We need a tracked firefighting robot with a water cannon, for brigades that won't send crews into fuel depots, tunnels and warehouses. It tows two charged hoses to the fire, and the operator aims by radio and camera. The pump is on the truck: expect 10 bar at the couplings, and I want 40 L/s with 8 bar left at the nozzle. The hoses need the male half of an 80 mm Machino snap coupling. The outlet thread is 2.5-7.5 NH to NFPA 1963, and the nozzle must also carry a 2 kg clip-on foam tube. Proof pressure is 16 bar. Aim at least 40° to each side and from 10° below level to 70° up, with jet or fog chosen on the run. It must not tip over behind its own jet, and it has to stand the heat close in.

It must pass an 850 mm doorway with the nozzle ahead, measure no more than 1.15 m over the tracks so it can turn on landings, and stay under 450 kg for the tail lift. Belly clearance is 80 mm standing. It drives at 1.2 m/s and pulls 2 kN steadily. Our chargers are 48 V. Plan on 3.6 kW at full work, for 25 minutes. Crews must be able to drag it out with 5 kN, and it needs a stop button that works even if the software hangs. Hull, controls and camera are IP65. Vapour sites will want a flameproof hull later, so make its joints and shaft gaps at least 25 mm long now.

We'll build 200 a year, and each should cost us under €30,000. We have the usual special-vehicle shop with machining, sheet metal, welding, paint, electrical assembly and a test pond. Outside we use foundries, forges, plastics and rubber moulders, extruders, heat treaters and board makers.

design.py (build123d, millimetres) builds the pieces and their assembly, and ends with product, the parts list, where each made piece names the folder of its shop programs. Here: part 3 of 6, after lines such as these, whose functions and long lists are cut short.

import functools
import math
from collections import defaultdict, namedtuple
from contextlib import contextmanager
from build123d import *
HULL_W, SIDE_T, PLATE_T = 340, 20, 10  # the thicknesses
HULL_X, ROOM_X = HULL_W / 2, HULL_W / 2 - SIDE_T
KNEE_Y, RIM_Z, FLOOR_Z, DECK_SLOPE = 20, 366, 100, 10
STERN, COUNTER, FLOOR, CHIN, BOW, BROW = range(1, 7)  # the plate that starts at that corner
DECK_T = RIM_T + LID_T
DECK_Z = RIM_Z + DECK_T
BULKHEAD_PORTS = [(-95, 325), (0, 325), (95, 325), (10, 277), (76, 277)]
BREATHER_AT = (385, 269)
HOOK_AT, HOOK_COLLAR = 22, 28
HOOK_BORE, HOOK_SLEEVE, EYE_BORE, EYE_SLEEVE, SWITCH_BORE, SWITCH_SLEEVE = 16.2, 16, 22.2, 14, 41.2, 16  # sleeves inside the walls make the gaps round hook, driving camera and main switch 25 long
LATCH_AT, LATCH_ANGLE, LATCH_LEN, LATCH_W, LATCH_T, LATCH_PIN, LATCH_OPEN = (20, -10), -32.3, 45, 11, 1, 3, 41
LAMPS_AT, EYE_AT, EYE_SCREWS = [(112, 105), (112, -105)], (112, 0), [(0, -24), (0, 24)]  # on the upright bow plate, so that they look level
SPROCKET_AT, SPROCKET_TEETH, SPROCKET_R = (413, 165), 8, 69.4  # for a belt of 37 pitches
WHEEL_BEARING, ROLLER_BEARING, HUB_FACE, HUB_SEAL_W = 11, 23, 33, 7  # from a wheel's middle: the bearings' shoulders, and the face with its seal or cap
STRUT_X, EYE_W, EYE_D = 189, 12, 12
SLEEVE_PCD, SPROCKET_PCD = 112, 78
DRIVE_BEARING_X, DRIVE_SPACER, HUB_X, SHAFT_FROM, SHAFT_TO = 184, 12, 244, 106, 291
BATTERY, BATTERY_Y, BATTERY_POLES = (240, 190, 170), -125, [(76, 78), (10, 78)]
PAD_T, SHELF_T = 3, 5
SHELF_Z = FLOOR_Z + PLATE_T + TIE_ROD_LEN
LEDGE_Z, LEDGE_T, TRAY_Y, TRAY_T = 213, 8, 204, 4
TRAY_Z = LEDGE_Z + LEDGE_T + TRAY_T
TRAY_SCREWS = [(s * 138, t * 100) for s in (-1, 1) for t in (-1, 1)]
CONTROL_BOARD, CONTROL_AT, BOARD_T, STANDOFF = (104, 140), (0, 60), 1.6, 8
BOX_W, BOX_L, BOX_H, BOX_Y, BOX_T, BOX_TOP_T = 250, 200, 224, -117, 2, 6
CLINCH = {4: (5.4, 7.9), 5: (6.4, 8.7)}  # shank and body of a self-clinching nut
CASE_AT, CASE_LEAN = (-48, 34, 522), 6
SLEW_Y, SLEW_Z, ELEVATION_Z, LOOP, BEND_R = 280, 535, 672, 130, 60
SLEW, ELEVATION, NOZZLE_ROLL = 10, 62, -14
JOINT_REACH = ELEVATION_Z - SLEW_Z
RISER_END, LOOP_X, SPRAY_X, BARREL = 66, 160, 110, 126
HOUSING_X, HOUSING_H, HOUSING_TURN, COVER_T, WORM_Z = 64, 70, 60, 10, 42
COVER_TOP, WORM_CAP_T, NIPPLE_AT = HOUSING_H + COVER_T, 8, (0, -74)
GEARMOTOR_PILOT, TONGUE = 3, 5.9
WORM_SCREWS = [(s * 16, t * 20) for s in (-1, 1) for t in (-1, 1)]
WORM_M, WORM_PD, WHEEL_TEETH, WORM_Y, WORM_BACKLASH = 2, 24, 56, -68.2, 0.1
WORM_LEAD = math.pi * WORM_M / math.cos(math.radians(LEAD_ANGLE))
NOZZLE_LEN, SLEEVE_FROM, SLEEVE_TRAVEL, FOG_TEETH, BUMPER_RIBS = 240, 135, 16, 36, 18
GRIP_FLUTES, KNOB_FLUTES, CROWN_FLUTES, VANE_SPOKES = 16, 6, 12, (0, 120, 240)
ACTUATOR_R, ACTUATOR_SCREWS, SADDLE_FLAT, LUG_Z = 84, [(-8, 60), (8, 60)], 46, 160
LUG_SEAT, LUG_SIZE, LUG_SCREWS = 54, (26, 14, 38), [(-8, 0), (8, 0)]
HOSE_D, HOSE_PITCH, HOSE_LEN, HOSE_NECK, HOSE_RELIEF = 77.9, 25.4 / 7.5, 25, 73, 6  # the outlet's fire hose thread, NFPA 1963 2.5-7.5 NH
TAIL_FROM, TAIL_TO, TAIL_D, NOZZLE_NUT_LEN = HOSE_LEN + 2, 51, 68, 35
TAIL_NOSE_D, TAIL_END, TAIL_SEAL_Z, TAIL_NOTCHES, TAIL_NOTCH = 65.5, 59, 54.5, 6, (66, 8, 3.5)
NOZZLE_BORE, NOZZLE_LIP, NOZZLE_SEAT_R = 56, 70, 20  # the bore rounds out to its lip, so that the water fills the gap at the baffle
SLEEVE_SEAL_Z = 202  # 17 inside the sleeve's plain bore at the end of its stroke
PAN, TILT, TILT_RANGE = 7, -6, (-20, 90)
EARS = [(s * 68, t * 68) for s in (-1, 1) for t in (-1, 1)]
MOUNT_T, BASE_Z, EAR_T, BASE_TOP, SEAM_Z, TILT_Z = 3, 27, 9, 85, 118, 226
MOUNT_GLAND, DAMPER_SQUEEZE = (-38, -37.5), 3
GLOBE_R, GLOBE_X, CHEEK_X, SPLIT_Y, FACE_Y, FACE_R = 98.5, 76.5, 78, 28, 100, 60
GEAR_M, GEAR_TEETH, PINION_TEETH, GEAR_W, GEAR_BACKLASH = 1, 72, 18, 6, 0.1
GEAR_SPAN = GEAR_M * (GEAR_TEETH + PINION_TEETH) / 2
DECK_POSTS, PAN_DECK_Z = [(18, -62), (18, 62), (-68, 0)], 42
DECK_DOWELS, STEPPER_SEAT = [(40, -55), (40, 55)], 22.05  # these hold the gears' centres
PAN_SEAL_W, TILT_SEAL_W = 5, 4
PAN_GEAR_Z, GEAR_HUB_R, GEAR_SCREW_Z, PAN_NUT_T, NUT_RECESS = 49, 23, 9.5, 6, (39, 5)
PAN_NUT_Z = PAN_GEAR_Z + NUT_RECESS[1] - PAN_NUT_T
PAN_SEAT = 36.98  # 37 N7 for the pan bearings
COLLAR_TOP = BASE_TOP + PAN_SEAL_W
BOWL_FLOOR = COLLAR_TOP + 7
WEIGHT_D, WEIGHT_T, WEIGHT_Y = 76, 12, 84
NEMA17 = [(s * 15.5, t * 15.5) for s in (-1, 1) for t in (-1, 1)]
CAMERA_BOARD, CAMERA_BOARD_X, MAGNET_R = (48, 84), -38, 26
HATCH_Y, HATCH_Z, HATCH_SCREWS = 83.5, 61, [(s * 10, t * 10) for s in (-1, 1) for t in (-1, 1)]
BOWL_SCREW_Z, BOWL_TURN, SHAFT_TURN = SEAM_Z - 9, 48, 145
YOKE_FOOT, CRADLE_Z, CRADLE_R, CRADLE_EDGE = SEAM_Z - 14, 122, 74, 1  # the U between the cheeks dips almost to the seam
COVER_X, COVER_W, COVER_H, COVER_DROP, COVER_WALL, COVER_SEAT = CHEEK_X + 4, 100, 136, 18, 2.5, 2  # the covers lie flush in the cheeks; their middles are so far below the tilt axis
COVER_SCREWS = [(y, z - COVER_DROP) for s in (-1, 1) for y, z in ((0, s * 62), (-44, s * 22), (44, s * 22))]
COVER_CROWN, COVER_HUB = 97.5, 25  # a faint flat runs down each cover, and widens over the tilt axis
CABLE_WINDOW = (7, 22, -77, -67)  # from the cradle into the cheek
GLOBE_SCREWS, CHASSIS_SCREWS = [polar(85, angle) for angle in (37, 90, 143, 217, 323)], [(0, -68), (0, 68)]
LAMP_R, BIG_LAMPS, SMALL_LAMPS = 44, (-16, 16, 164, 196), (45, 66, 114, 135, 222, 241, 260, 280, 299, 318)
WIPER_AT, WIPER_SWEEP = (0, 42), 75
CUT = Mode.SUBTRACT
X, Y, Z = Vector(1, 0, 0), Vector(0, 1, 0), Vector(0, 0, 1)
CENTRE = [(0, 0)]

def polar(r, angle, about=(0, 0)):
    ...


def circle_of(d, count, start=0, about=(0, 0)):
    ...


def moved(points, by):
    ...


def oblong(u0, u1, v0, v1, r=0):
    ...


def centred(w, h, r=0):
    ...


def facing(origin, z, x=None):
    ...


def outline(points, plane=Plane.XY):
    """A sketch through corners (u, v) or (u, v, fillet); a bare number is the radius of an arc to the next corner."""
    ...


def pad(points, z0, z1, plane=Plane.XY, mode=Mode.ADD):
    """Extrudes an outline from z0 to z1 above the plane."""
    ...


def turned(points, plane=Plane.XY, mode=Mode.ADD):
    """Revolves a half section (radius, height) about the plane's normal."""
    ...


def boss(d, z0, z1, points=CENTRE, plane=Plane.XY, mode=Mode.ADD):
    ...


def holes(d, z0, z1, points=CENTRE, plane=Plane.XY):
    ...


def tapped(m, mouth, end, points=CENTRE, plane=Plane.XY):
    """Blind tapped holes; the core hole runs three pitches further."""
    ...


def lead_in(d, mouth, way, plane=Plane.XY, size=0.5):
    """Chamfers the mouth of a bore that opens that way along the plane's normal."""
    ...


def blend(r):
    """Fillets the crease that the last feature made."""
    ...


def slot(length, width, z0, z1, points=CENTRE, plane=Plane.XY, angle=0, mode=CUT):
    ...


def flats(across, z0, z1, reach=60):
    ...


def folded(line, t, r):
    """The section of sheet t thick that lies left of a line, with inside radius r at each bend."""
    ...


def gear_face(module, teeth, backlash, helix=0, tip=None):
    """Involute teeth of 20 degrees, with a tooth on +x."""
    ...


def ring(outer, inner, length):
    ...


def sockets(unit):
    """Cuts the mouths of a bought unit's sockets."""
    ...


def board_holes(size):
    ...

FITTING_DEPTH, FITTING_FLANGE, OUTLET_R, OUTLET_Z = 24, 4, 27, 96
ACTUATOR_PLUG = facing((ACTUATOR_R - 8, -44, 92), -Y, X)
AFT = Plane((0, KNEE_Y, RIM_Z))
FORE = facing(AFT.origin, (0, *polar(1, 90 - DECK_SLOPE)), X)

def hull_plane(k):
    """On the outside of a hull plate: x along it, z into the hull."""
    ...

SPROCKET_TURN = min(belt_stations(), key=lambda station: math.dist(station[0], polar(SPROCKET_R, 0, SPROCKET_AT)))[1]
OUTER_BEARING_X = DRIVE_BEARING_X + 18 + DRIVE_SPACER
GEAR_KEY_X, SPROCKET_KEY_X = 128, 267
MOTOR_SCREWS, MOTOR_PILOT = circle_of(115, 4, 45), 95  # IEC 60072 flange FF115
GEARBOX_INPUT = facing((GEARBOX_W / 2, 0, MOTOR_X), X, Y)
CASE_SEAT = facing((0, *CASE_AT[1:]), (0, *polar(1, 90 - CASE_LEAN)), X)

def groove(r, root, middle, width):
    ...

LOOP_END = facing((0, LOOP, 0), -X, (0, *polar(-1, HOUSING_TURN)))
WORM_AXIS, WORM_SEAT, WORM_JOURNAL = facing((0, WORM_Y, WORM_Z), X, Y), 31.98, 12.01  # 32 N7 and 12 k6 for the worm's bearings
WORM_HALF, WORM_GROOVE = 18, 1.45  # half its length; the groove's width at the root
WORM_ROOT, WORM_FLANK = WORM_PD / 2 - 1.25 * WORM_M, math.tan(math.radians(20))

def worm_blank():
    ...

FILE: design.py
def make_worm():
    root, tip = WORM_ROOT, WORM_PD / 2 + WORM_M
    flare = WORM_GROOVE / 2 + (tip + 0.5 - root) * WORM_FLANK
    section = outline([(root, -WORM_GROOVE / 2), (tip + 0.5, -flare), (tip + 0.5, flare), (root, WORM_GROOVE / 2)], Plane.XZ)
    groove = sweep(section, Helix(WORM_LEAD, WORM_LEAD, root), is_frenet=True)
    with BuildPart() as p:  # the motor drives the tongue; the other end takes the hand knob
        turned(worm_blank(), Plane.XY.rotated((0, 0, 90)))
        for k in range(-4, 4):
            add(groove.moved(Pos(0, 0, k * WORM_LEAD)), mode=CUT)
        flats(TONGUE, HOUSING_X + 1, HOUSING_X + 10)
        pad(oblong(4, 6, -5, 5), -88, -72, mode=CUT)
    return p.part


def make_worm_cap():  # holds the worm's bearing in, and carries its lip seal
    with BuildPart() as p:
        pad(centred(42, 48, 4), 0, WORM_CAP_T)
        holes(22, 0, WORM_CAP_T)
        holes(4.5, 0, WORM_CAP_T, WORM_SCREWS)
    return p.part


def make_hand_knob():
    with BuildPart() as p:
        turned([(5.02, 0), (11, 0), (11, 12), (19, 12), (19, 21), (18, 22), (5.02, 22)])
        holes(13, 12, 22, circle_of(44, KNOB_FLUTES))
        holes(4, 0, 11, [(0, 6)], Plane.YZ)
    return p.part


GEARMOTOR_LEN = 120


def make_gearmotor():  # its pilot stands in the worm bearing's own seat, 0.02 off centre at most; the tongue floats 0.07 each way
    pilot = WORM_SEAT / 2 - 0.02
    with BuildPart() as p:
        pad(centred(42, 48, 4), 0, 4)
        turned([(0, 4), (21, 4), (21, 48), (20, 48), (20, 50), (21, 50), (21, GEARMOTOR_LEN, 5), (0, GEARMOTOR_LEN)])
        pad(oblong(-7, 7, 10, OUTLET_R + 7, 5), OUTLET_Z, OUTLET_Z + 18)  # cable outlet
        turned([(13, 0), (13, -GEARMOTOR_PILOT), (pilot - 0.4, -GEARMOTOR_PILOT), (pilot, 0.4 - GEARMOTOR_PILOT), (pilot, 0)])
        holes(4.5, 0, 4, WORM_SCREWS)
        holes(22, 0, 16)
    return p.part


def make_gearmotor_output():
    with BuildPart() as p:
        boss(21.8, 1.5, 15.8)
        pad(centred(6.05, 13), 1.5, 11, mode=CUT)
    return p.part


STANDPIPE_LEN = 110


def make_standpipe():
    end = [(11, -14), (12, -13), (12, -3), (10.8, -3), (10.8, 0), (15, 0)]
    with BuildPart() as p:
        turned([(7, -14), *end, *((r, STANDPIPE_LEN - z) for r, z in reversed(end)), (7, STANDPIPE_LEN + 14)])
        flats(27, STANDPIPE_LEN - 16, STANDPIPE_LEN)
    return p.part


MIST_SEATS = [facing((*polar(29.5, angle), 75.5), (*polar(1, angle), -1)) for angle in range(0, 360, 60)]


def make_spray_head():  # six full cones of mist, 45 degrees down, overlap under it and wrap the whole robot
    with BuildPart() as p:
        turned([(12, 0), (21, 0), (23, 2), (23, 69), (38, 84), (38, 102), (34, 106), (0, 106), (0, 101), (10, 101), (10, 20), (12, 20)])
        holes(13, 74, 106, circle_of(85, CROWN_FLUTES, 15))
        for seat in MIST_SEATS:
            tapped(8, 0, -9, plane=seat)
            holes(4, -30, 0, plane=seat)
    return p.part


def make_mist_nozzle():
    with BuildPart() as p:
        boss(8, -7, 8)
        pad(hexagon(11), 0, 5)
        turned([(0, -7), (2, -7), (2, 4), (1, 5), (1, 7), (2.7, 8), (0, 8)], mode=CUT)
    return p.part


# ======== Nozzle: z along the barrel from the elbow's shoulder, +x its back

VANE_Z, VANE_T = 150, 10


def make_nozzle_body():
    r, nose, bore, lip = TAIL_D / 2, TAIL_NOSE_D / 2 + 0.05, NOZZLE_BORE / 2, NOZZLE_LIP / 2
    seat = NOZZLE_LEN - math.sqrt(NOZZLE_SEAT_R ** 2 - (NOZZLE_SEAT_R + bore - lip) ** 2)
    with BuildPart() as p:
        turned([(r, NOZZLE_NUT_LEN + 0.5), (44, NOZZLE_NUT_LEN + 0.5), (48, 42), (48, SLEEVE_FROM), (45.95, SLEEVE_FROM), *groove(45.95, 43.6, SLEEVE_SEAL_Z, 4), (45.95, NOZZLE_LEN - 2),
                (45, NOZZLE_LEN), (lip, NOZZLE_LEN), -NOZZLE_SEAT_R, (bore, seat), (bore, VANE_Z + VANE_T), (32, VANE_Z + VANE_T), (32, TAIL_END), (nose, TAIL_END),
                *groove(nose, nose + 1.5, TAIL_SEAL_Z, 2.7)[::-1], (nose, TAIL_TO), (r + 0.5, TAIL_TO), (r + 0.5, TAIL_TO - 3), (r, TAIL_TO - 3)])
        pad(oblong(SADDLE_FLAT, 50, -20, 20), 36, 96, mode=CUT)
        tapped(5, SADDLE_FLAT, SADDLE_FLAT - 9, ACTUATOR_SCREWS, Plane.YZ)
    return p.part


def make_nozzle_tail():  # M68 x 1.5, drawn against the body's shoulder by a key in its notches; its nose enters an O-ring, and its flange keeps the swivel nut captive
    r, flange, nose, (across, width, depth) = TAIL_D / 2, TAIL_FROM + 4, TAIL_NOSE_D / 2, TAIL_NOTCH
    with BuildPart() as p:
        turned([(30, TAIL_FROM), (37, TAIL_FROM), (37, flange), (r, flange), (r, NOZZLE_NUT_LEN), (r - 1.1, NOZZLE_NUT_LEN), (r - 1.1, NOZZLE_NUT_LEN + 2.5), (r, NOZZLE_NUT_LEN + 2.5),
                (r, TAIL_TO), (nose, TAIL_TO), (nose, TAIL_END - 2), (nose - 0.6, TAIL_END - 0.5), (30, TAIL_END - 0.5)])
        for k in range(TAIL_NOTCHES // 2):
            pad(centred(across - 0.5, width, 1.1), TAIL_FROM, TAIL_FROM + depth, Plane.XY.rotated((0, 0, 360 * k / TAIL_NOTCHES)), CUT)
    return p.part


def make_nozzle_nut():  # 2.5-7.5 NH: draws the nozzle onto its washer at any roll
    r, flange, bore = HOSE_D / 2, TAIL_FROM + 4, TAIL_D / 2 + 0.15
    with BuildPart() as p:
        turned([(r + 1, 0), (43, 0), (44.5, 1.5), (44.5, NOZZLE_NUT_LEN - 1), (43.5, NOZZLE_NUT_LEN), (bore, NOZZLE_NUT_LEN), (bore, flange), (39.5, flange), (39.5, HOSE_LEN - 2),
                (r, HOSE_LEN - 2), (r, 1)])
        for s in (-1, 1):
            holes(6, s * 44.5, s * 41.5, [(0, 12)], Plane.YZ)  # for a hook spanner
    return p.part


def make_nozzle_washer():
    return ring(78.8, TAIL_NOTCH[0], 2.5)


def make_nozzle_vane():  # three spokes carry the baffle; the water presses it on its shoulder
    with BuildPart() as p:
        boss(64.09, 0, VANE_T)
        for angle in VANE_SPOKES:
            pad([(*polar(10, angle + 14), 3.5), (*polar(28, angle + 5), 3.5), -28, (*polar(28, angle + 115), 3.5), (*polar(10, angle + 106), 3.5), 10], 0, VANE_T, mode=CUT)
        holes(10.5, 0, VANE_T)
    return p.part


def make_baffle():  # leaves a ring of 1090 mm2 at the body's lip, for 40 L/s at 8 bar, and spreads a cone of 120 degrees
    with BuildPart() as p:
        turned([(0, -24), (4, -24), (5, -23), (5, -3), (4, -3), (4, 0), (8, 0), (8, 62), (19, 77), (37, 87), (37, 90), (12, 92), (12, 99), (0, 99)])
        flats(19, 92, 99)
    return p.part


def make_nozzle_sleeve():  # drawn back, its teeth break the cone into fog; pushed out, its bore gathers it into a jet
    notch = LUG_SIZE[1] / 2 + 0.05
    with BuildPart() as p:
        turned([(47, SLEEVE_FROM), (54, SLEEVE_FROM), (56, SLEEVE_FROM + 2), (56, 192), (68, 200), (68, 246), (72, 246), (72, 262), (63, 262), (63, 254), (46, 244),
                (46, LUG_Z + 7), (47, LUG_Z + 4), (47, LUG_Z - 4), (46, LUG_Z - 7), (46, SLEEVE_FROM + 2)])  # relieved where the O-ring passes the screw holes
        for k in range(FOG_TEETH // 2):
            pad(centred(160, 6), 254, 262, Plane.XY.rotated((0, 0, 360 * k / FOG_TEETH)), CUT)
        pad(oblong(LUG_SEAT, 60, -20, 20), LUG_Z - notch, LUG_Z + notch, mode=CUT)
        holes(5, 40, LUG_SEAT, moved(LUG_SCREWS, (0, LUG_Z)), Plane.YZ)
    return p.part


def make_nozzle_bumper():
    with BuildPart() as p:
        turned([(68, 200), (76, 200, 3), (76, 246, 2), (68, 246)])
        for k in range(BUMPER_RIBS):
            pad([(74, 201), (81, 204), (81, 242), (74, 245)], -5, 5, Plane.XZ.rotated((0, 0, 360 * k / BUMPER_RIBS)))
    return p.part


def make_sleeve_lug():  # a notch in the sleeve squares it to the actuator's rod
    width, thick, height = LUG_SIZE
    with BuildPart() as p:
        pad(centred(width, thick, 2), 0, height)
        holes(5.5, 0, height, LUG_SCREWS)
        holes(6.6, -thick / 2, thick / 2, [(0, ACTUATOR_R - LUG_SEAT)], Plane.XZ)
    return p.part


def make_actuator():
    axis = Plane((ACTUATOR_R, 0, 0))
    with BuildPart() as p:  # gear case, motor can, hand override and cable entry
        pad(oblong(SADDLE_FLAT, ACTUATOR_R, -16, 16), 42, 94)
        turned([(0, 34), (30, 34, 5), (30, 76), (27, 78), (27, 128, 4), (0, 128)], axis)
        boss(26, 0, 42, [(ACTUATOR_R, -54)], facing((0, 0, 0), Y, X))
        boss(12, 42, 50, [(ACTUATOR_R, -54)], facing((0, 0, 0), Y, X))
        boss(16, -30, 0, plane=ACTUATOR_PLUG)
        pad(hexagon(18), -13, -7, ACTUATOR_PLUG)
        holes(6, 80, 128, circle_of(58, 10, 18), axis)  # the can's flutes
        boss(9, 44, 82, circle_of(60, 4, 45), axis)  # lugs for the case's screws
        pad(hexagon(9), 28, 36, facing((ACTUATOR_R, 0, 46), (*polar(1, -15), 0)))  # grease plug
        holes(16.1, 98, 128, plane=axis)
        holes(5.5, SADDLE_FLAT, 120, ACTUATOR_SCREWS, Plane.YZ)
        holes(10, SADDLE_FLAT + 5, 120, ACTUATOR_SCREWS, Plane.YZ)
    return p.part


def make_actuator_rod():
    with BuildPart() as p:
        boss(16, 98, LUG_Z - 7)
        holes(6, LUG_Z - 21, LUG_Z - 7)
    return p.part


# ======== Camera: it looks along -y

HATCH = facing((0, -HATCH_Y, HATCH_Z), -Y, X)
SHAFT_SCREWS, TRUNNION_SCREWS = circle_of(38, 3), circle_of(32, 3, 90)
SLIP_RING_SCREWS = circle_of(35, 3)
BOWL_SCREWS = [facing((0, 0, BOWL_SCREW_Z), (*polar(1, angle), 0)) for angle in range(0, 360, 90)]
CHEEKS = {s: facing((0, 0, TILT_Z), X * s, Y * s) for s in (-1, 1)}
FACE_SCREWS, BEZEL_SCREWS, LAMP_BOARD_SCREWS = circle_of(112, 6), circle_of(57, 4), circle_of(57, 2, 45)


def eared_flange(z0, z1):
    boss(176, z0, z1)
    for angle in (45, 135):
        slot(2 * math.hypot(*EARS[0]) + 26, 26, z0, z1, angle=angle, mode=Mode.ADD)


def make_mount_plate():
    with BuildPart() as p:
        eared_flange(0, MOUNT_T)
        holes(16.2, 0, MOUNT_T, [MOUNT_GLAND])
        holes(6.6, 0, MOUNT_T, EARS)
    return p.part


def make_mount_damper():  # also seals the base
    return ring(174, 150, BASE_Z - MOUNT_T + DAMPER_SQUEEZE)


def make_mount_spacer():
    with BuildPart() as p:
        turned([(3.25, 0), (8, 0), (8, 7), (5, 9), (5, BASE_Z - MOUNT_T), (3.25, BASE_Z - MOUNT_T)])
    return p.part


@functools.cache
def camera_base_casting():
    with BuildPart() as p:
        eared_flange(BASE_Z, BASE_Z + EAR_T)
        turned([(0, BASE_Z), (84.5, BASE_Z), (80.5, BASE_TOP, 2), (0, BASE_TOP)])
        for angle in (45, 135):
            pad([(-87, BASE_Z), (87, BASE_Z), (85, BASE_TOP - 7), (79, BASE_TOP - 2), (-79, BASE_TOP - 2), (-85, BASE_TOP - 7)], -1.5, 1.5, Plane.XZ.rotated((0, 0, angle)))
        pad(oblong(-15, 15, BASE_Z - HATCH_Z, 15), -6, 0, HATCH)
        boss(46, BASE_TOP, COLLAR_TOP)  # lifts the pan seal above the wet top
        turned([(80, BASE_Z), (76.5, BASE_TOP - 4, 2), (23, BASE_TOP - 4, 2), (23, 63), (15, 63), (15, COLLAR_TOP), (0, COLLAR_TOP), (0, BASE_Z)], mode=CUT)
        boss(10, PAN_DECK_Z + 2, BASE_TOP - 2, DECK_POSTS + DECK_DOWELS)
    return p.part


def make_camera_base():
    with BuildPart() as p:
        add(camera_base_casting())
        holes(PAN_SEAT, 63, 70)
        holes(PAN_SEAT, BASE_TOP - 7, BASE_TOP)
        lead_in(PAN_SEAT, 63, -1)
        holes(38, BASE_TOP, COLLAR_TOP)
        lead_in(38, COLLAR_TOP, 1)
        holes(6.6, BASE_Z, BASE_Z + EAR_T, EARS)
        tapped(4, PAN_DECK_Z + 2, PAN_DECK_Z + 12, DECK_POSTS)
        holes(3, PAN_DECK_Z + 2, PAN_DECK_Z + 9, DECK_DOWELS)
        holes(2.8, PAN_DECK_Z + 9, PAN_DECK_Z + 10.5, DECK_DOWELS)
        holes(2.5, -10, 0, HATCH_SCREWS, HATCH)
        holes(14, -10, 0, plane=HATCH)
    return p.part


def make_service_hatch():
    with BuildPart() as p:
        pad(centred(28, 28, 3), 0, 1)
        holes(2.9, 0, 1, HATCH_SCREWS)
    return p.part


def make_pan_deck():
    with BuildPart() as p:
        boss(150, 0, 2)
        holes(STEPPER_SEAT, 0, 2, [(GEAR_SPAN, 0)])
        holes(3.05, 0, 2, DECK_DOWELS)
        holes(14, 0, 2)
        holes(3.4, 0, 2, moved(NEMA17, (GEAR_SPAN, 0)))
        holes(4.5, 0, 2, DECK_POSTS)
        holes(CLINCH[5][0], 0, 2, SLIP_RING_SCREWS)
        holes(4.2, 0, 2, moved(board_holes(CAMERA_BOARD), (CAMERA_BOARD_X, 0)))
    return p.part


def make_pan_shaft():  # M20 x 1: a lock nut clamps gear, both inner rings and their spacer against its shoulder
    end, relief = PAN_NUT_Z - 0.5, PAN_NUT_Z + PAN_NUT_T
    with BuildPart() as p:
        turned([(6, end), (9.5, end), (10, PAN_NUT_Z), *groove(10, 9.3, relief + 0.75, 1.5), (10, 63.5), (12, 63.5), (12.5, 64), (12.5, BASE_TOP), (13.6, BASE_TOP), (14, BASE_TOP + 1),
                (14, BOWL_FLOOR), (24, BOWL_FLOOR), (24, BOWL_FLOOR + 3), (7, BOWL_FLOOR + 3), (6, BOWL_FLOOR + 2)])
        holes(4.5, BOWL_FLOOR, BOWL_FLOOR + 3, SHAFT_SCREWS, Plane.XY.rotated((0, 0, SHAFT_TURN)))
        pad(oblong(9, 12, -6, 6), relief + 1.5, 62, mode=CUT)
    return p.part


def make_pan_spacer():  # 0.02 shorter than the base's shoulders lie apart, so that the nut preloads the bearings
    return ring(28.6, 25.1, BASE_TOP - 77 - 0.02)


def make_camera_gear():
    with BuildPart() as p:
        extrude(gear_face(GEAR_M, GEAR_TEETH, GEAR_BACKLASH), GEAR_W, dir=Z)
        turned([(0, GEAR_W), (GEAR_HUB_R, GEAR_W), (GEAR_HUB_R, 13), (14, 13), (14, 14), (0, 14)])
        holes(20.02, 0, 14)
        holes(NUT_RECESS[0], 0, NUT_RECESS[1])  # for the pan shaft's nut and its socket
        holes(4, 0, GEAR_HUB_R, [(0, GEAR_SCREW_Z)], Plane.YZ)
    return p.part


def make_camera_pinion():  # pressed on the motor's shaft
    with BuildPart() as p:
        extrude(gear_face(GEAR_M, PINION_TEETH, GEAR_BACKLASH), GEAR_W + 2, dir=Z)
        holes(4.97, 0, GEAR_W + 2)
    return p.part


STEPPER_LEN = 34


def make_stepper():
    with BuildPart() as p:  # NEMA 17
        pad(centred(42, 42, 5), -STEPPER_LEN, 0)
        boss(22, 0, 2)
        holes(5.1, -20, 2)
        holes(3, -6, 0, NEMA17)
        sockets("Stepper")
    return p.part


def make_stepper_shaft():
    with BuildPart() as p:
        boss(5, -19.9, 16)
    return p.part


def make_slip_ring():
    with BuildPart() as p:
        boss(22, -28, 0)
        boss(44.5, -2.5, 0)
        holes(5.5, -2.5, 0, SLIP_RING_SCREWS)
        holes(7.9, -10, 0)
    return p.part


def make_slip_ring_rotor():
    with BuildPart() as p:
        boss(7.8, -9.9, 14)
    return p.part


def make_pan_bowl():
    skirt, under = BASE_TOP + 1, COLLAR_TOP + 1
    with BuildPart() as p:  # its skirt hangs below the seal
        turned([(14.05, under), (74, under), (74, skirt), (80, skirt), -150, (92.5, SEAM_Z), (83, SEAM_Z), (83, BOWL_FLOOR + 2), (81, BOWL_FLOOR), (14.05, BOWL_FLOOR)])
        holes(4, under, BOWL_FLOOR, SHAFT_SCREWS)
        for plane in BOWL_SCREWS:
            holes(3.4, 80, 87, plane=plane)
            holes(7, 86, 95, plane=plane)
    return p.part


def yoke_skin(wall=0, mode=Mode.ADD):
    r = GLOBE_R - wall
    turned([(0, SEAM_Z), (92.5 - wall, SEAM_Z), -150, (r, 156), (r, TILT_Z), -r, (0, TILT_Z + r)], Plane.XY.rotated((0, 0, 90)), mode)


def cover_outline(inset, z0, z1, plane, mode):
    slot(COVER_H - 2 * inset, COVER_W - 2 * inset, z0, z1, [(0, -COVER_DROP)], plane, 90, mode)


def yoke_gap(wall=0):
    """Cuts the room in which the ball swings."""
    pad([(-CHEEK_X - wall, 340), (-CHEEK_X - wall, CRADLE_Z - wall, CRADLE_R + wall), (CHEEK_X + wall, CRADLE_Z - wall, CRADLE_R + wall), (CHEEK_X + wall, 340)], -110, 110, Plane.XZ, CUT)
    if not wall:
        blend(CRADLE_EDGE)
    r, x = GLOBE_R + 2 + wall, CHEEK_X + wall - 0.5
    turned([(0, -x), (math.sqrt(r * r - x * x), -x), -r, (math.sqrt(r * r - x * x), x), (0, x)], facing((0, 0, TILT_Z), X, Z), CUT)


def yoke_room():
    with BuildPart() as room:
        boss(175, 90, 165)
        flats(158, 136, 165)
        for angle in (BOWL_TURN, BOWL_TURN + 90):  # four ribs, which run on as tabs into the bowl
            for s in (-1, 1):
                pad(oblong(s * 76, s * 95, -10, 10, 2), 90, 165, Plane.XY.rotated((0, 0, angle)), CUT)
        yoke_gap(3)
    return room.part


def cheek_pocket(cheek, mode=CUT):
    cover_outline(0, COVER_X, 130, cheek, mode)
    near, far, low, high = CABLE_WINDOW
    pad(oblong(near * cheek.z_dir.X, far * cheek.z_dir.X, low, high, 3), CHEEK_X + 0.8, COVER_X, cheek, mode)


@functools.cache
def yoke_casting():
    with BuildPart() as p:
        yoke_skin()
        yoke_gap()
        boss(165.6, YOKE_FOOT, SEAM_Z)
        add(yoke_room(), mode=CUT)
        for cheek in CHEEKS.values():
            cheek_pocket(cheek)
    return p.part


def make_yoke():
    with BuildPart() as p:
        add(yoke_casting())
        for cheek in CHEEKS.values():
            holes(24, CHEEK_X, COVER_X, plane=cheek)
            lead_in(24, COVER_X, 1, cheek)
            holes(3, CHEEK_X - 2, COVER_X, TRUNNION_SCREWS + COVER_SCREWS, cheek)
        for plane in BOWL_SCREWS:
            holes(3, 76, 84, plane=plane.rotated((0, 0, BOWL_TURN)))
    return p.part


def cover_hub(wall=0):
    crown = COVER_CROWN - wall
    turned([(0, crown - 8), (COVER_HUB + 14, crown - 8), (COVER_HUB, crown, 12), (0, crown)], CHEEKS[1])


def cover_room():
    with BuildPart() as room:
        yoke_skin(COVER_WALL)
        cover_outline(COVER_WALL + 0.5, COVER_X, COVER_CROWN - COVER_WALL, CHEEKS[1], Mode.INTERSECT)
        cover_hub(COVER_WALL)
        holes(11, COVER_X, 110, COVER_SCREWS, CHEEKS[1])
    return room.part

@functools.cache
def cover_casting():  # carries the yoke's skin on, with a seam of 0.4 all round
    with BuildPart() as p:
        yoke_skin()
        cover_outline(0.4, COVER_X, COVER_CROWN, CHEEKS[1], Mode.INTERSECT)
        cover_hub()
        add(cover_room(), mode=CUT)
    return p.part


def make_cheek_cover():
    with BuildPart() as p:
        add(cover_casting())
        holes(3.4, COVER_X, 110, COVER_SCREWS, CHEEKS[1])
        holes(6.2, COVER_X + COVER_SEAT, 110, COVER_SCREWS, CHEEKS[1])
    return p.part


TILT_SEAL_X = GLOBE_X - TILT_SEAL_W
TILT_GEAR_X, TILT_BEARING_X = 49, TILT_SEAL_X - 7


def make_trunnion():
    with BuildPart() as p:
        turned([(7, TILT_GEAR_X), (9.5, TILT_GEAR_X), (10, TILT_GEAR_X + 0.5), (10, TILT_SEAL_X), (11.5, TILT_SEAL_X), (11.98, TILT_SEAL_X + 0.8), (11.98, CHEEK_X + 4), (20, CHEEK_X + 4),
                (20, CHEEK_X + 6), (9, CHEEK_X + 6), (7, CHEEK_X + 4)])
        holes(3.4, CHEEK_X + 4, CHEEK_X + 6, TRUNNION_SCREWS)
        pad(oblong(9, 12, -6, 6), TILT_GEAR_X, TILT_BEARING_X - 1, mode=CUT)
    return p.part


FRONT = Plane.XZ  # z forward from the ball's centre
SPLIT_R = math.sqrt(GLOBE_R ** 2 - SPLIT_Y ** 2)
CHASSIS_Y, TILT_MOTOR_X = 18, 40


def ball_room():
    with BuildPart() as room:
        turned([(0, -SPLIT_Y), (90, -SPLIT_Y), (90, 30), -95, (59, 74), (59, 88), (52, 88), (52, FACE_Y), (FACE_R + 0.5, FACE_Y), (FACE_R + 0.5, 130), (0, 130)], FRONT)
        flats(2 * GLOBE_X - 8, -100, 100)
        for s in (-1, 1):  # pads for the bearings, ribs for the chassis and bosses for the screws
            pad(oblong(s * (TILT_BEARING_X - 2), s * GLOBE_X, -20, 20), -SPLIT_Y, 80, FRONT, CUT)
        slot(30, 10, -CHASSIS_Y, 80, [(x, z + math.copysign(10, z)) for x, z in CHASSIS_SCREWS], FRONT, 90)
        for x, z in GLOBE_SCREWS:
            slot(30, 14, -SPLIT_Y, 80, [(1.1 * x, 1.1 * z)], FRONT, math.degrees(math.atan2(z, x)))
    return room.part


@functools.cache
def ball_front_casting():
    snout = FACE_R + 4
    with BuildPart() as p:
        turned([(0, -SPLIT_Y), (SPLIT_R, -SPLIT_Y), -GLOBE_R, (snout + 2, math.sqrt(GLOBE_R ** 2 - (snout + 2) ** 2), 6), (snout - 0.5, 126), (0, 126)], FRONT)
        flats(2 * GLOBE_X, -100, 100)
        pad([(-105, -80), (-105, 4, 12), (-122, 26, 14), (-125, 80), (-140, 80), (-140, -80)], -80, 80, Plane.YZ, CUT)  # leaves the hood
        add(ball_room(), mode=CUT)
        for x, z in GLOBE_SCREWS:  # scallops, in which the counterbores start square
            slot(20, 9, 36, 80, [(1.065 * x, 1.065 * z)], FRONT, math.degrees(math.atan2(z, x)))
    return p.part


def make_ball_front():
    with BuildPart() as p:
        add(ball_front_casting())
        holes(29, -GLOBE_X, GLOBE_X, plane=Plane.YZ)
        for s in (-1, 1):
            holes(32, s * TILT_BEARING_X, s * GLOBE_X, plane=Plane.YZ)
            lead_in(32, s * GLOBE_X, s, Plane.YZ)
        holes(4.5, -SPLIT_Y, 22, GLOBE_SCREWS, FRONT)
        holes(8.5, 22, 80, GLOBE_SCREWS, FRONT)
        tapped(4, -CHASSIS_Y, 10 - CHASSIS_Y, CHASSIS_SCREWS, FRONT)
        tapped(3, FACE_Y, FACE_Y - 7, FACE_SCREWS, FRONT)
    return p.part


@functools.cache
def ball_back_casting():
    with BuildPart() as room:
        turned([(0, -95), -95, (math.sqrt(95 ** 2 - SPLIT_Y ** 2), -SPLIT_Y), (0, -SPLIT_Y)], FRONT)
        flats(2 * GLOBE_X - 8, -100, 100)
        holes(19, -100, 0, GLOBE_SCREWS, FRONT)
        holes(18, -100, -WEIGHT_Y, plane=FRONT)
    with BuildPart() as p:
        turned([(0, -GLOBE_R), -GLOBE_R, (SPLIT_R, -SPLIT_Y), (0, -SPLIT_Y)], FRONT)
        flats(2 * GLOBE_X, -100, 100)
        add(room.part, mode=CUT)
    return p.part


def make_ball_back():
    with BuildPart() as p:
        add(ball_back_casting())
        tapped(4, -SPLIT_Y, -SPLIT_Y - 12, GLOBE_SCREWS, FRONT)
        tapped(5, -WEIGHT_Y, -WEIGHT_Y - 9, plane=FRONT)
    return p.part


def make_counterweight():  # balances hood, face and zoom block about the tilt axis
    return ring(WEIGHT_D, 5.5, WEIGHT_T)


ZOOM_SCREWS = [(0, -20), (0, 20)]
CHASSIS_LINE = [(-14, CHASSIS_Y), (TILT_MOTOR_X + 2, CHASSIS_Y), (TILT_MOTOR_X + 2, GEAR_SPAN + 22)]


def make_ball_chassis():  # carries the zoom block and the tilt motor
    with BuildPart() as p:
        pad(folded(CHASSIS_LINE, 2, 2), -22, 22)
        pad(centred(28, 148, 4), -CHASSIS_Y - 2, -CHASSIS_Y, FRONT)
        holes(4.5, -CHASSIS_Y - 2, -CHASSIS_Y, CHASSIS_SCREWS, FRONT)
        holes(3.4, -CHASSIS_Y - 2, -CHASSIS_Y, ZOOM_SCREWS, FRONT)
        for d, points in ((22.4, CENTRE), (3.4, NEMA17)):  # the motor slides 0.7 each way to set the mesh
            slot(d + 1, d, TILT_MOTOR_X, TILT_MOTOR_X + 2, moved(points, (GEAR_SPAN, 0)), Plane.YZ)
    return p.part


def make_zoom_block():
    with BuildPart() as p:
        pad(centred(50, 58, 4), 0, 84)
        turned([(0, 84), (20, 84), (20, 112), (17, 112), (17, 109), -50, (0, 112)])
        holes(3, 0, 6, ZOOM_SCREWS)
        sockets("Zoom block")
    return p.part


FACE_T, WINDOW_T, BLADE_T, BLADE_PRESS = 5, 4, 2, 0.3


def make_face_plate():
    with BuildPart() as p:
        add(ring(2 * FACE_R, 41, FACE_T))
        holes(21, 0, FACE_T, [polar(LAMP_R, a) for a in BIG_LAMPS])
        holes(13.5, 0, FACE_T, [polar(LAMP_R, a) for a in SMALL_LAMPS])
        holes(3.4, 0, FACE_T, FACE_SCREWS)
        holes(3, 0, FACE_T, BEZEL_SCREWS + LAMP_BOARD_SCREWS)
        holes(8, 0, FACE_T, [WIPER_AT])
    return p.part


def make_window_bezel():
    with BuildPart() as p:
        turned([(22.6, 0), (33, 0), (33, WINDOW_T - 0.5), (32.5, WINDOW_T), (22.6, WINDOW_T)])
        holes(3.4, 0, WINDOW_T, BEZEL_SCREWS)
        holes(6, 2, WINDOW_T, BEZEL_SCREWS)
    return p.part


def make_window():  # flush with its bezel, for the wiper
    with BuildPart() as p:
        boss(45, 0, WINDOW_T)
    return p.part


def make_lamp_lens(d):
    with BuildPart() as p:
        turned([(0, 0), (d / 2, 0), (d / 2, FACE_T), (d / 2 - 1, FACE_T), (d / 5, 2), -d / 4, (0, 4)])
    return p.part


LAMP_BOARD_D, LAMP_BOARD_BORE, WIPER_NOTCH, LAMP_GAP = 101, 44, 14, 4


def make_lamp_board():
    with BuildPart() as p:
        boss(LAMP_BOARD_D, 0, BOARD_T)
        holes(LAMP_BOARD_BORE, 0, BOARD_T)
        holes(WIPER_NOTCH - 1, 0, BOARD_T, [WIPER_AT])
        holes(3.2, 0, BOARD_T, LAMP_BOARD_SCREWS)
    return p.part


WIPER_NUT_T = 2.5
WIPER_BUSH = FACE_T + WIPER_NUT_T + 1


def make_wiper_motor():  # a nut on its threaded bush clamps it to the face plate
    with BuildPart() as p:
        turned([(0, -30), (6, -30), (6, 0), (4, 0), (4, WIPER_BUSH), (1.55, WIPER_BUSH), (1.55, -6), (0, -6)])
    return p.part


def make_wiper_shaft():
    with BuildPart() as p:
        boss(3, -5.9, FACE_T + 9)
    return p.part


WIPER = [(-4, 4, 3), (-4, -4, 3), (6, -6), 42, (26, -56, 1.5), (31, -56, 1.5), -46, (6, 3)]


def make_wiper_arm():
    with BuildPart() as p:
        pad(WIPER, 0, 3)
        holes(2.97, 0, 3)
    return p.part


def make_wiper_blade():
    with BuildPart() as p:
        pad([(14, -9), 46, (27.5, -55), (29.5, -55), -46, (15, -7)], 0, BLADE_T)
    return p.part


# ======== Standard parts

def hexagon(across_flats):
    return circle_of(across_flats / math.cos(math.pi / 6), 6)


HEX = {6: (10, 4, 5.2), 8: (13, 5.3, 6.8), 10: (16, 6.4, 8.4), 12: (18, 7.5, 10.8), 16: (24, 10, 14.8)}  # across flats, head, nut


def make_screw(name):
    standard, size = name.split(" M")
    d, length = map(float, size.split("x"))
    shank = [(0, -length), (0.4 * d, -length), (d / 2, 0.1 * d - length), (d / 2, 0)]
    with BuildPart() as p:
        if standard == "ISO4762":
            r = {2.5: 4.5, 3: 5.5, 4: 7, 5: 8.5, 6: 10, 8: 13, 10: 16, 12: 18}[d] / 2
            turned([*shank, (r, 0), (r, 0.9 * d), (r - 0.1 * d, d), (0, d)])
            pad(hexagon(0.8 * d), 0.45 * d, d, mode=CUT)
        elif standard == "ISO7380":
            r = {2.5: 4.7, 3: 5.7, 4: 7.6, 5: 9.5, 6: 10.5, 8: 14}[d] / 2
            turned([*shank, (r, 0), (r, 0.08 * d), (0.8 * r, 0.35 * d), (0.42 * d, 0.55 * d), (0, 0.55 * d)])
            pad(hexagon(0.62 * d), 0.2 * d, d, mode=CUT)
        elif standard == "ISO4017":
            turned([*shank, (0, 0)])
            pad(hexagon(HEX[d][0]), 0, HEX[d][1])
        else:
            turned([*shank, (0, 0)])
            pad(hexagon(d / 2), -d / 2, 0, mode=CUT)
    return p.part


def make_nut(d, locking):
    """With a nylon insert, or else a thin nut."""
    across, head, height = HEX[d]
    with BuildPart() as p:
        pad(hexagon(across), 0, height if locking else d / 2)
        if locking:
            boss(0.9 * across, height, height + 0.3 * d)
        holes(d, 0, 2 * height)
    return p.part


def make_pan_nut():
    with BuildPart() as p:
        turned([(10, 0), (16, 0), (16, PAN_NUT_T - 1.5), (13, PAN_NUT_T), (10, PAN_NUT_T)])
        for angle in range(0, 360, 90):
            pad(oblong(14, 17, -2, 2), 0, PAN_NUT_T, Plane.XY.rotated((0, 0, angle)), CUT)
    return p.part


def make_clinch_nut(d):
    shank, body = CLINCH[d]
    with BuildPart() as p:
        turned([(d / 2, -0.9), (shank / 2, -0.9), (shank / 2, 0), (body / 2, 0), (body / 2, 2), (d / 2, 2)])
    return p.part


def make_shoulder_screw():
    with BuildPart() as p:
        turned([(0, -EYE_W - 16), (5, -EYE_W - 16), (5, -EYE_W), (5.98, -EYE_W), (5.98, 0), (9, 0), (9, 9), (0, 9)])
        pad(hexagon(6), 4, 9, mode=CUT)
    return p.part


def make_dog_screw():
    with BuildPart() as p:
        turned([(0, -20), (3.2, -20), (3.5, -19.7), (3.5, -15), (5, -15), (5, 0), (0, 0)])
        pad(hexagon(5), -5, 0, mode=CUT)
    return p.part


def make_grease_nipple():
    with BuildPart() as p:
        turned([(0, -5.5), (3, -5.5), (3, 3), (2.2, 5), (2.2, 6), (3.25, 7.5), (2, 9.5), (0, 9.5)])
        pad(hexagon(7), 0, 3)
    return p.part


BEARINGS = {"6208": (40, 80, 18), "6204": (20, 47, 14), "6002": (15, 32, 9), "6815": (75, 95, 10), "6915": (75, 105, 16), "6201": (12, 32, 10), "6805": (25, 37, 7), "6804": (20, 32, 7)}


def make_inner_ring(number):
    bore, outer, width = BEARINGS[number]
    return ring(bore + 0.32 * (outer - bore), bore, width)


def make_outer_ring(number):
    bore, outer, width = BEARINGS[number]
    return ring(outer, bore + 0.32 * (outer - bore) + 0.2, width)


def make_end_cap(d):
    with BuildPart() as p:
        boss(d, 0, HUB_SEAL_W)
        holes(d - 3, 0, HUB_SEAL_W - 1.5)
    return p.part


def make_circlip(outer, inner, thickness):
    with BuildPart() as p:
        add(ring(outer, inner, thickness))
        pad([(0, 0), polar(outer, -12), polar(outer, 12)], 0, thickness, mode=CUT)
    return p.part


def make_dowel(d, length):
    with BuildPart() as p:
        boss(d, 0, length)
        chamfer(p.edges().filter_by(GeomType.CIRCLE), d / 10)
    return p.part


def make_key(width, height, length):
    with BuildPart() as p:
        slot(length, width, 0, height, angle=90, mode=Mode.ADD)
    return p.part


def make_o_ring(bore, cord):
    with BuildPart() as p:
        Torus((bore + cord) / 2, cord / 2)
    return p.part


def make_gland(bore):
    m, across, height = 16, 19, 25
    with BuildPart() as p:
        turned([(0, -8), (m / 2, -8), (m / 2, 5.5), (0.56 * across, 5.5), (0.56 * across, height - 6), (0.4 * across, height), (0, height)])
        pad(hexagon(across), 0, 3.5)
        holes(bore, -8, height)
    return p.part


CLIP_T, MOUNT_H = 1.5, 3
CLIPS = {"Cable clip": (6.8, (11, 0, 5)), "Conduit clip": (10.2, (13, 0, 6.7))}  # bore, and its middle


def make_clip(name):
    bore, eye = CLIPS[name]
    with BuildPart() as p:
        pad(oblong(-6, eye[0], -6, 6), 0, CLIP_T)
        boss(bore + 2 * CLIP_T, -6, 6, [eye[::2]], Plane.XZ)
        holes(bore, -6, 6, [eye[::2]], Plane.XZ)
        holes(5.3, 0, CLIP_T)
    return p.part


def make_tie_mount():
    with BuildPart() as p:
        pad(centred(12, 12, 1), 0, 1)
        pad(centred(6, 6), 1, MOUNT_H)
        pad(centred(6, 3), 1, 2.2, mode=CUT)
    return p.part


def make_cable_bush():
    with BuildPart() as p:
        turned([(6, -11), (6.97, -11), (6.97, 0), (10, 0), (10, 1), (6, 1, 0.8)])
    return p.part


def make_magnet():
    with BuildPart() as p:
        boss(6, 0, 4)
    return p.part


def make_home_sensor():
    with BuildPart() as p:
        pad(centred(4, 3), 0, 1.5)
    return p.part


def make_panel_nut(d, across, height=4):
    with BuildPart() as p:
        pad(hexagon(across), 0, height)
        holes(d, 0, height)
    return p.part


# ======== Building the robot: each fitting notes the copy's place, its body and its step of the order
# Screws and studs go in with thread-locker, and with sealant where they pass a wall of the hull, a beacon or the waterway; neither is listed

PLACES, BODIES, BENCHES = defaultdict(list), defaultdict(list), [[]]
JOINS, JOINTS, STOPS, LOOPS, COUPLES, SPRINGS, DRIVES = [], [], [], [], [], [], []


def within(parent, child):
    return Plane(parent.location * child.location)


def on(plane, x=0, y=0, z=0, turn=0, tip=0):
    """A plane shifted in its own coordinates, tipped about its x and then turned about its normal."""
    return Plane(plane.location * Pos(x, y, z) * Rot(tip, 0, 0) * Rot(0, 0, turn))


def spots(plane, points, z=0, tip=0):
    return [on(plane, x, y, z, tip=tip) for x, y in points]


def lay(piece, plane, body="hull"):
    PLACES[piece].append(plane.location)
    BODIES[body].append(f"{piece}-{len(PLACES[piece])}")
    return BODIES[body][-1]


def place_of(copy):
    piece, number = copy.rsplit("-", 1)
    return Plane(PLACES[piece][int(number) - 1])


def step(names, way, travel=80, **how):
    BENCHES[-1].append({"put": list(names), **(how or {"from": way, "travel": travel})})


def fit(piece, planes, body="hull", way=1, travel=80, join=None, **how):
    """Fits copies in one step; they come along their own z (way 1 or -1) or along a vector."""
    several = isinstance(planes, list)
    planes = planes if several else [planes]
    names = [lay(piece, plane, body) for plane in planes]
    step(names, way if isinstance(way, Vector) else planes[0].z_dir * way, travel, **how)
    if join:
        JOINS.extend([name, other, join[0]] for name in names for other in join[1:])
    return names if several else names[0]


@contextmanager
def bench(name, way, travel=120, **how):
    """A group that is built aside, and then goes on as one."""
    BENCHES.append([])
    yield
    steps = BENCHES.pop()
    BENCHES[-1].append({"group": name, "steps": steps})
    step(["@" + name], way, travel, **how)


def bearing(number, plane, inner, outer, way=1, travel=80, pressed_in=None, pressed_on=None):
    rings = [lay(f"Inner ring {number}", plane, inner), lay(f"Outer ring {number}", plane, outer)]
    step(rings, plane.z_dir * way, travel)
    JOINS.extend([one, seat, "press"] for one, seat in zip(rings, (pressed_on, pressed_in)) if seat)


def joint(name, parent, plane, kind="hinge", way=1, **more):
    JOINTS.append({"name": name, "type": kind, "on": parent, "moves": name, "at": plane.origin, "axis": plane.z_dir * way, **more})


def outboard(side, at, x=0, angle=0):
    """On an axle across the robot: z outward, x at that angle from the way ahead."""
    return facing((side * x, *at), X * side, (0, *polar(1, angle)))


def flank(side, x, thickness):
    """For a plate that is drawn in the side view."""
    return Plane.YZ.offset(x if side > 0 else -x - thickness)


SIDES = {-1: "left", 1: "right"}
AFT_TOP, FORE_TOP = AFT.offset(DECK_T), FORE.offset(DECK_T)
BULKHEAD, BATTERY_SEAT = Plane.XZ.offset(-KNEE_Y), Plane((0, BATTERY_Y, FLOOR_Z + PLATE_T))
TRAY, SHELF = Plane((0, TRAY_Y, TRAY_Z)), Plane((0, BATTERY_Y, SHELF_Z + SHELF_T))
BOX, CASE, CAMERA = Plane((0, BOX_Y, DECK_Z)), on(CASE_SEAT, CASE_AT[0]), Plane((0, BOX_Y, DECK_Z + BOX_H))
BOX_FRONT = on(BOX, y=BOX_L / 2, tip=90)
SLEW_SEAT = Plane((0, SLEW_Y, SLEW_Z))
TURRET = on(SLEW_SEAT, z=JOINT_REACH, turn=SLEW)
ELEVATION_SEAT = within(TURRET, LOOP_END.offset(-JOINT_REACH))
NOZZLE = within(on(ELEVATION_SEAT, turn=180 + HOUSING_TURN - ELEVATION), on(facing((BARREL, 0, JOINT_REACH), X, -Y), turn=NOZZLE_ROLL))
YOKE = on(CAMERA, turn=PAN)
BALL = on(YOKE, z=TILT_Z, tip=-TILT)
FACE = within(BALL, FRONT.offset(FACE_Y))
TILT_MOTOR = on(within(BALL, Plane.YZ), GEAR_SPAN, 0, TILT_MOTOR_X)


def build_hook():  # its collar is bedded in sealant
    seat = on(hull_plane(COUNTER), HOOK_AT)
    hook = facing(seat.origin, -X, -seat.z_dir)
    latch = on(hook, *LATCH_AT, turn=LATCH_ANGLE)
    unit = [lay("Tow hook", hook), lay("Hook latch", latch, "latch")]
    step(unit, hook.x_dir)
    for piece, z in (("Washer M16", PLATE_T + HOOK_SLEEVE), ("Lock nut M16", PLATE_T + HOOK_SLEEVE + 3)):
        fit(piece, on(seat, z=z), path=[seat.z_dir * 220, Z * 200])
    joint("latch", "hull", latch, range=[0, LATCH_OPEN], holds_by="hand")
    STOPS.extend({"joint": "latch", "at": at, "between": unit} for at in (0, LATCH_OPEN))


def build_hull():  # MIG welded, then painted
    sides = [fit("Hull side", flank(-1, ROOM_X, SIDE_T))]
    plates = {}
    for piece, k, beside in (("Floor plate", FLOOR, None), ("Counter plate", COUNTER, FLOOR), ("Stern plate", STERN, COUNTER), ("Chin plate", CHIN, FLOOR), ("Bow plate", BOW, CHIN),
                             ("Brow plate", BROW, BOW)):
        plates[k] = fit(piece, hull_plane(k), way=X, join=("weld", *sides, *([plates[beside]] if beside else [])))
    for piece, k, at in (("Hook sleeve", COUNTER, (HOOK_AT, 0)), ("Eye sleeve", BOW, EYE_AT)):
        fit(piece, on(hull_plane(k), *at, PLATE_T), join=("weld", plates[k]))
    bulkhead = fit("Bulkhead", BULKHEAD, way=X, travel=340, join=("weld", *sides, plates[FLOOR]))
    sides.append(fit("Hull side", flank(1, ROOM_X, SIDE_T), join=("weld", bulkhead, *plates.values())))
    for s, side in zip(SIDES, sides):
        fit("Tray ledge", facing((s * TRAY_SCREWS[-1][0], TRAY_Y, LEDGE_Z), Z, X * s), travel=170, join=("weld", side))
    fit("Battery stop", [on(BATTERY_SEAT, turn=turn) for turn in (0, 180)], travel=290, join=("weld", plates[FLOOR]))
    fit("Deck rim", AFT, join=("weld", *sides, plates[STERN], plates[BROW]))
    build_hook()
    fit("Screw M8x12", outboard(-1, BREATHER_AT, HULL_X))  # plugs the pressure test port
    fit("Breather", outboard(1, BREATHER_AT, HULL_X))
    fit("Bulkhead grommet", spots(BULKHEAD, BULKHEAD_PORTS), travel=20)
    fit("Headlamp", spots(hull_plane(BOW), LAMPS_AT, tip=180))
    eye = on(hull_plane(BOW), *EYE_AT, tip=180)
    with bench("driving camera", eye.z_dir):
        fit("Driving camera", eye)
        fit("O-ring 26x2", on(eye, z=0.75), way=-1)
    fit("Screw M4x12", spots(eye, EYE_SCREWS, FITTING_FLANGE))


def build_drive(s):
    body, rotor = f"{SIDES[s]} track", f"{SIDES[s]} rotor"
    fixed, shaft = outboard(s, SPROCKET_AT, angle=180), outboard(s, SPROCKET_AT, angle=SPROCKET_TURN)
    motor, keyway = within(fixed, GEARBOX_INPUT), within(shaft, Plane.YZ)
    with bench(f"{SIDES[s]} geared motor", None, path=[X * (-10 * s), Y * -47, Z * 260]):
        gears = [lay("Gearbox", fixed), lay("Gearbox input", motor, rotor), lay("Gearbox output", shaft, body)]
        step(gears, Z)
        servo = [lay("Drive motor", on(motor, turn=90 + 90 * s)), lay("Drive rotor", motor, rotor)]
        step(servo, motor.z_dir)
        fit("Screw M8x25", spots(motor, MOTOR_SCREWS, 10), travel=200)
    with bench(f"{SIDES[s]} output", fixed.z_dir):
        sleeve = fit("Drive sleeve", fixed)
        fit("Drive shaft", shaft, body, travel=140)
        bearing("6208", on(shaft, z=DRIVE_BEARING_X), body, "hull", travel=120)
        fit("Drive spacer", on(shaft, z=OUTER_BEARING_X - DRIVE_SPACER), body, travel=100)
        fit("Bearing spacer", on(fixed, z=OUTER_BEARING_X - DRIVE_SPACER), travel=100)
        bearing("6208", on(shaft, z=OUTER_BEARING_X), body, "hull", travel=100)
        fit("Bore circlip 80", on(fixed, z=OUTER_BEARING_X + 18), join=("snap", sleeve))
        fit("Drive spacer", on(shaft, z=HUB_X - DRIVE_SPACER), body)
        fit("Shaft seal", on(fixed, z=HUB_X - 9), join=("press", sleeve))
        fit("Key 8x7x32", on(keyway, 0, GEAR_KEY_X, 11), body, travel=30)
    fit("Screw M8x40", spots(fixed, circle_of(SLEEVE_PCD, 4, 45), HULL_X + 10))
    fit("Key 12x8x40", on(keyway, 0, SPROCKET_KEY_X, 15), body, travel=30)
    fit("Sprocket hub", shaft, body)
    star = fit("Sprocket star", shaft, body)
    fit("Sprocket rim", shaft, body)
    fit("Screw M10x45", spots(shaft, circle_of(SPROCKET_PCD, 4, 22.5), SHAFT_TO + 1), body)
    fit("Shaft washer", on(shaft, z=SHAFT_TO + 1), body)
    fit("Screw M12x25", on(shaft, z=SHAFT_TO + 7), body)
    joint(body, "hull", on(shaft, z=OUTER_BEARING_X), way=-s)
    joint(rotor, "hull", motor)
    COUPLES.append({"follows": rotor, "drive": body, "ratio": 20 * s, "between": gears[1:], "unit": True})
    DRIVES.append({"joint": body, "by": servo, "rated": 88, "peak": 176, "speed": 900, "brake": True})  # 4.8 N m x 20 x 0.92; both pull 2.3 kN at 1.2 m/s, and twice that for seconds
    return star
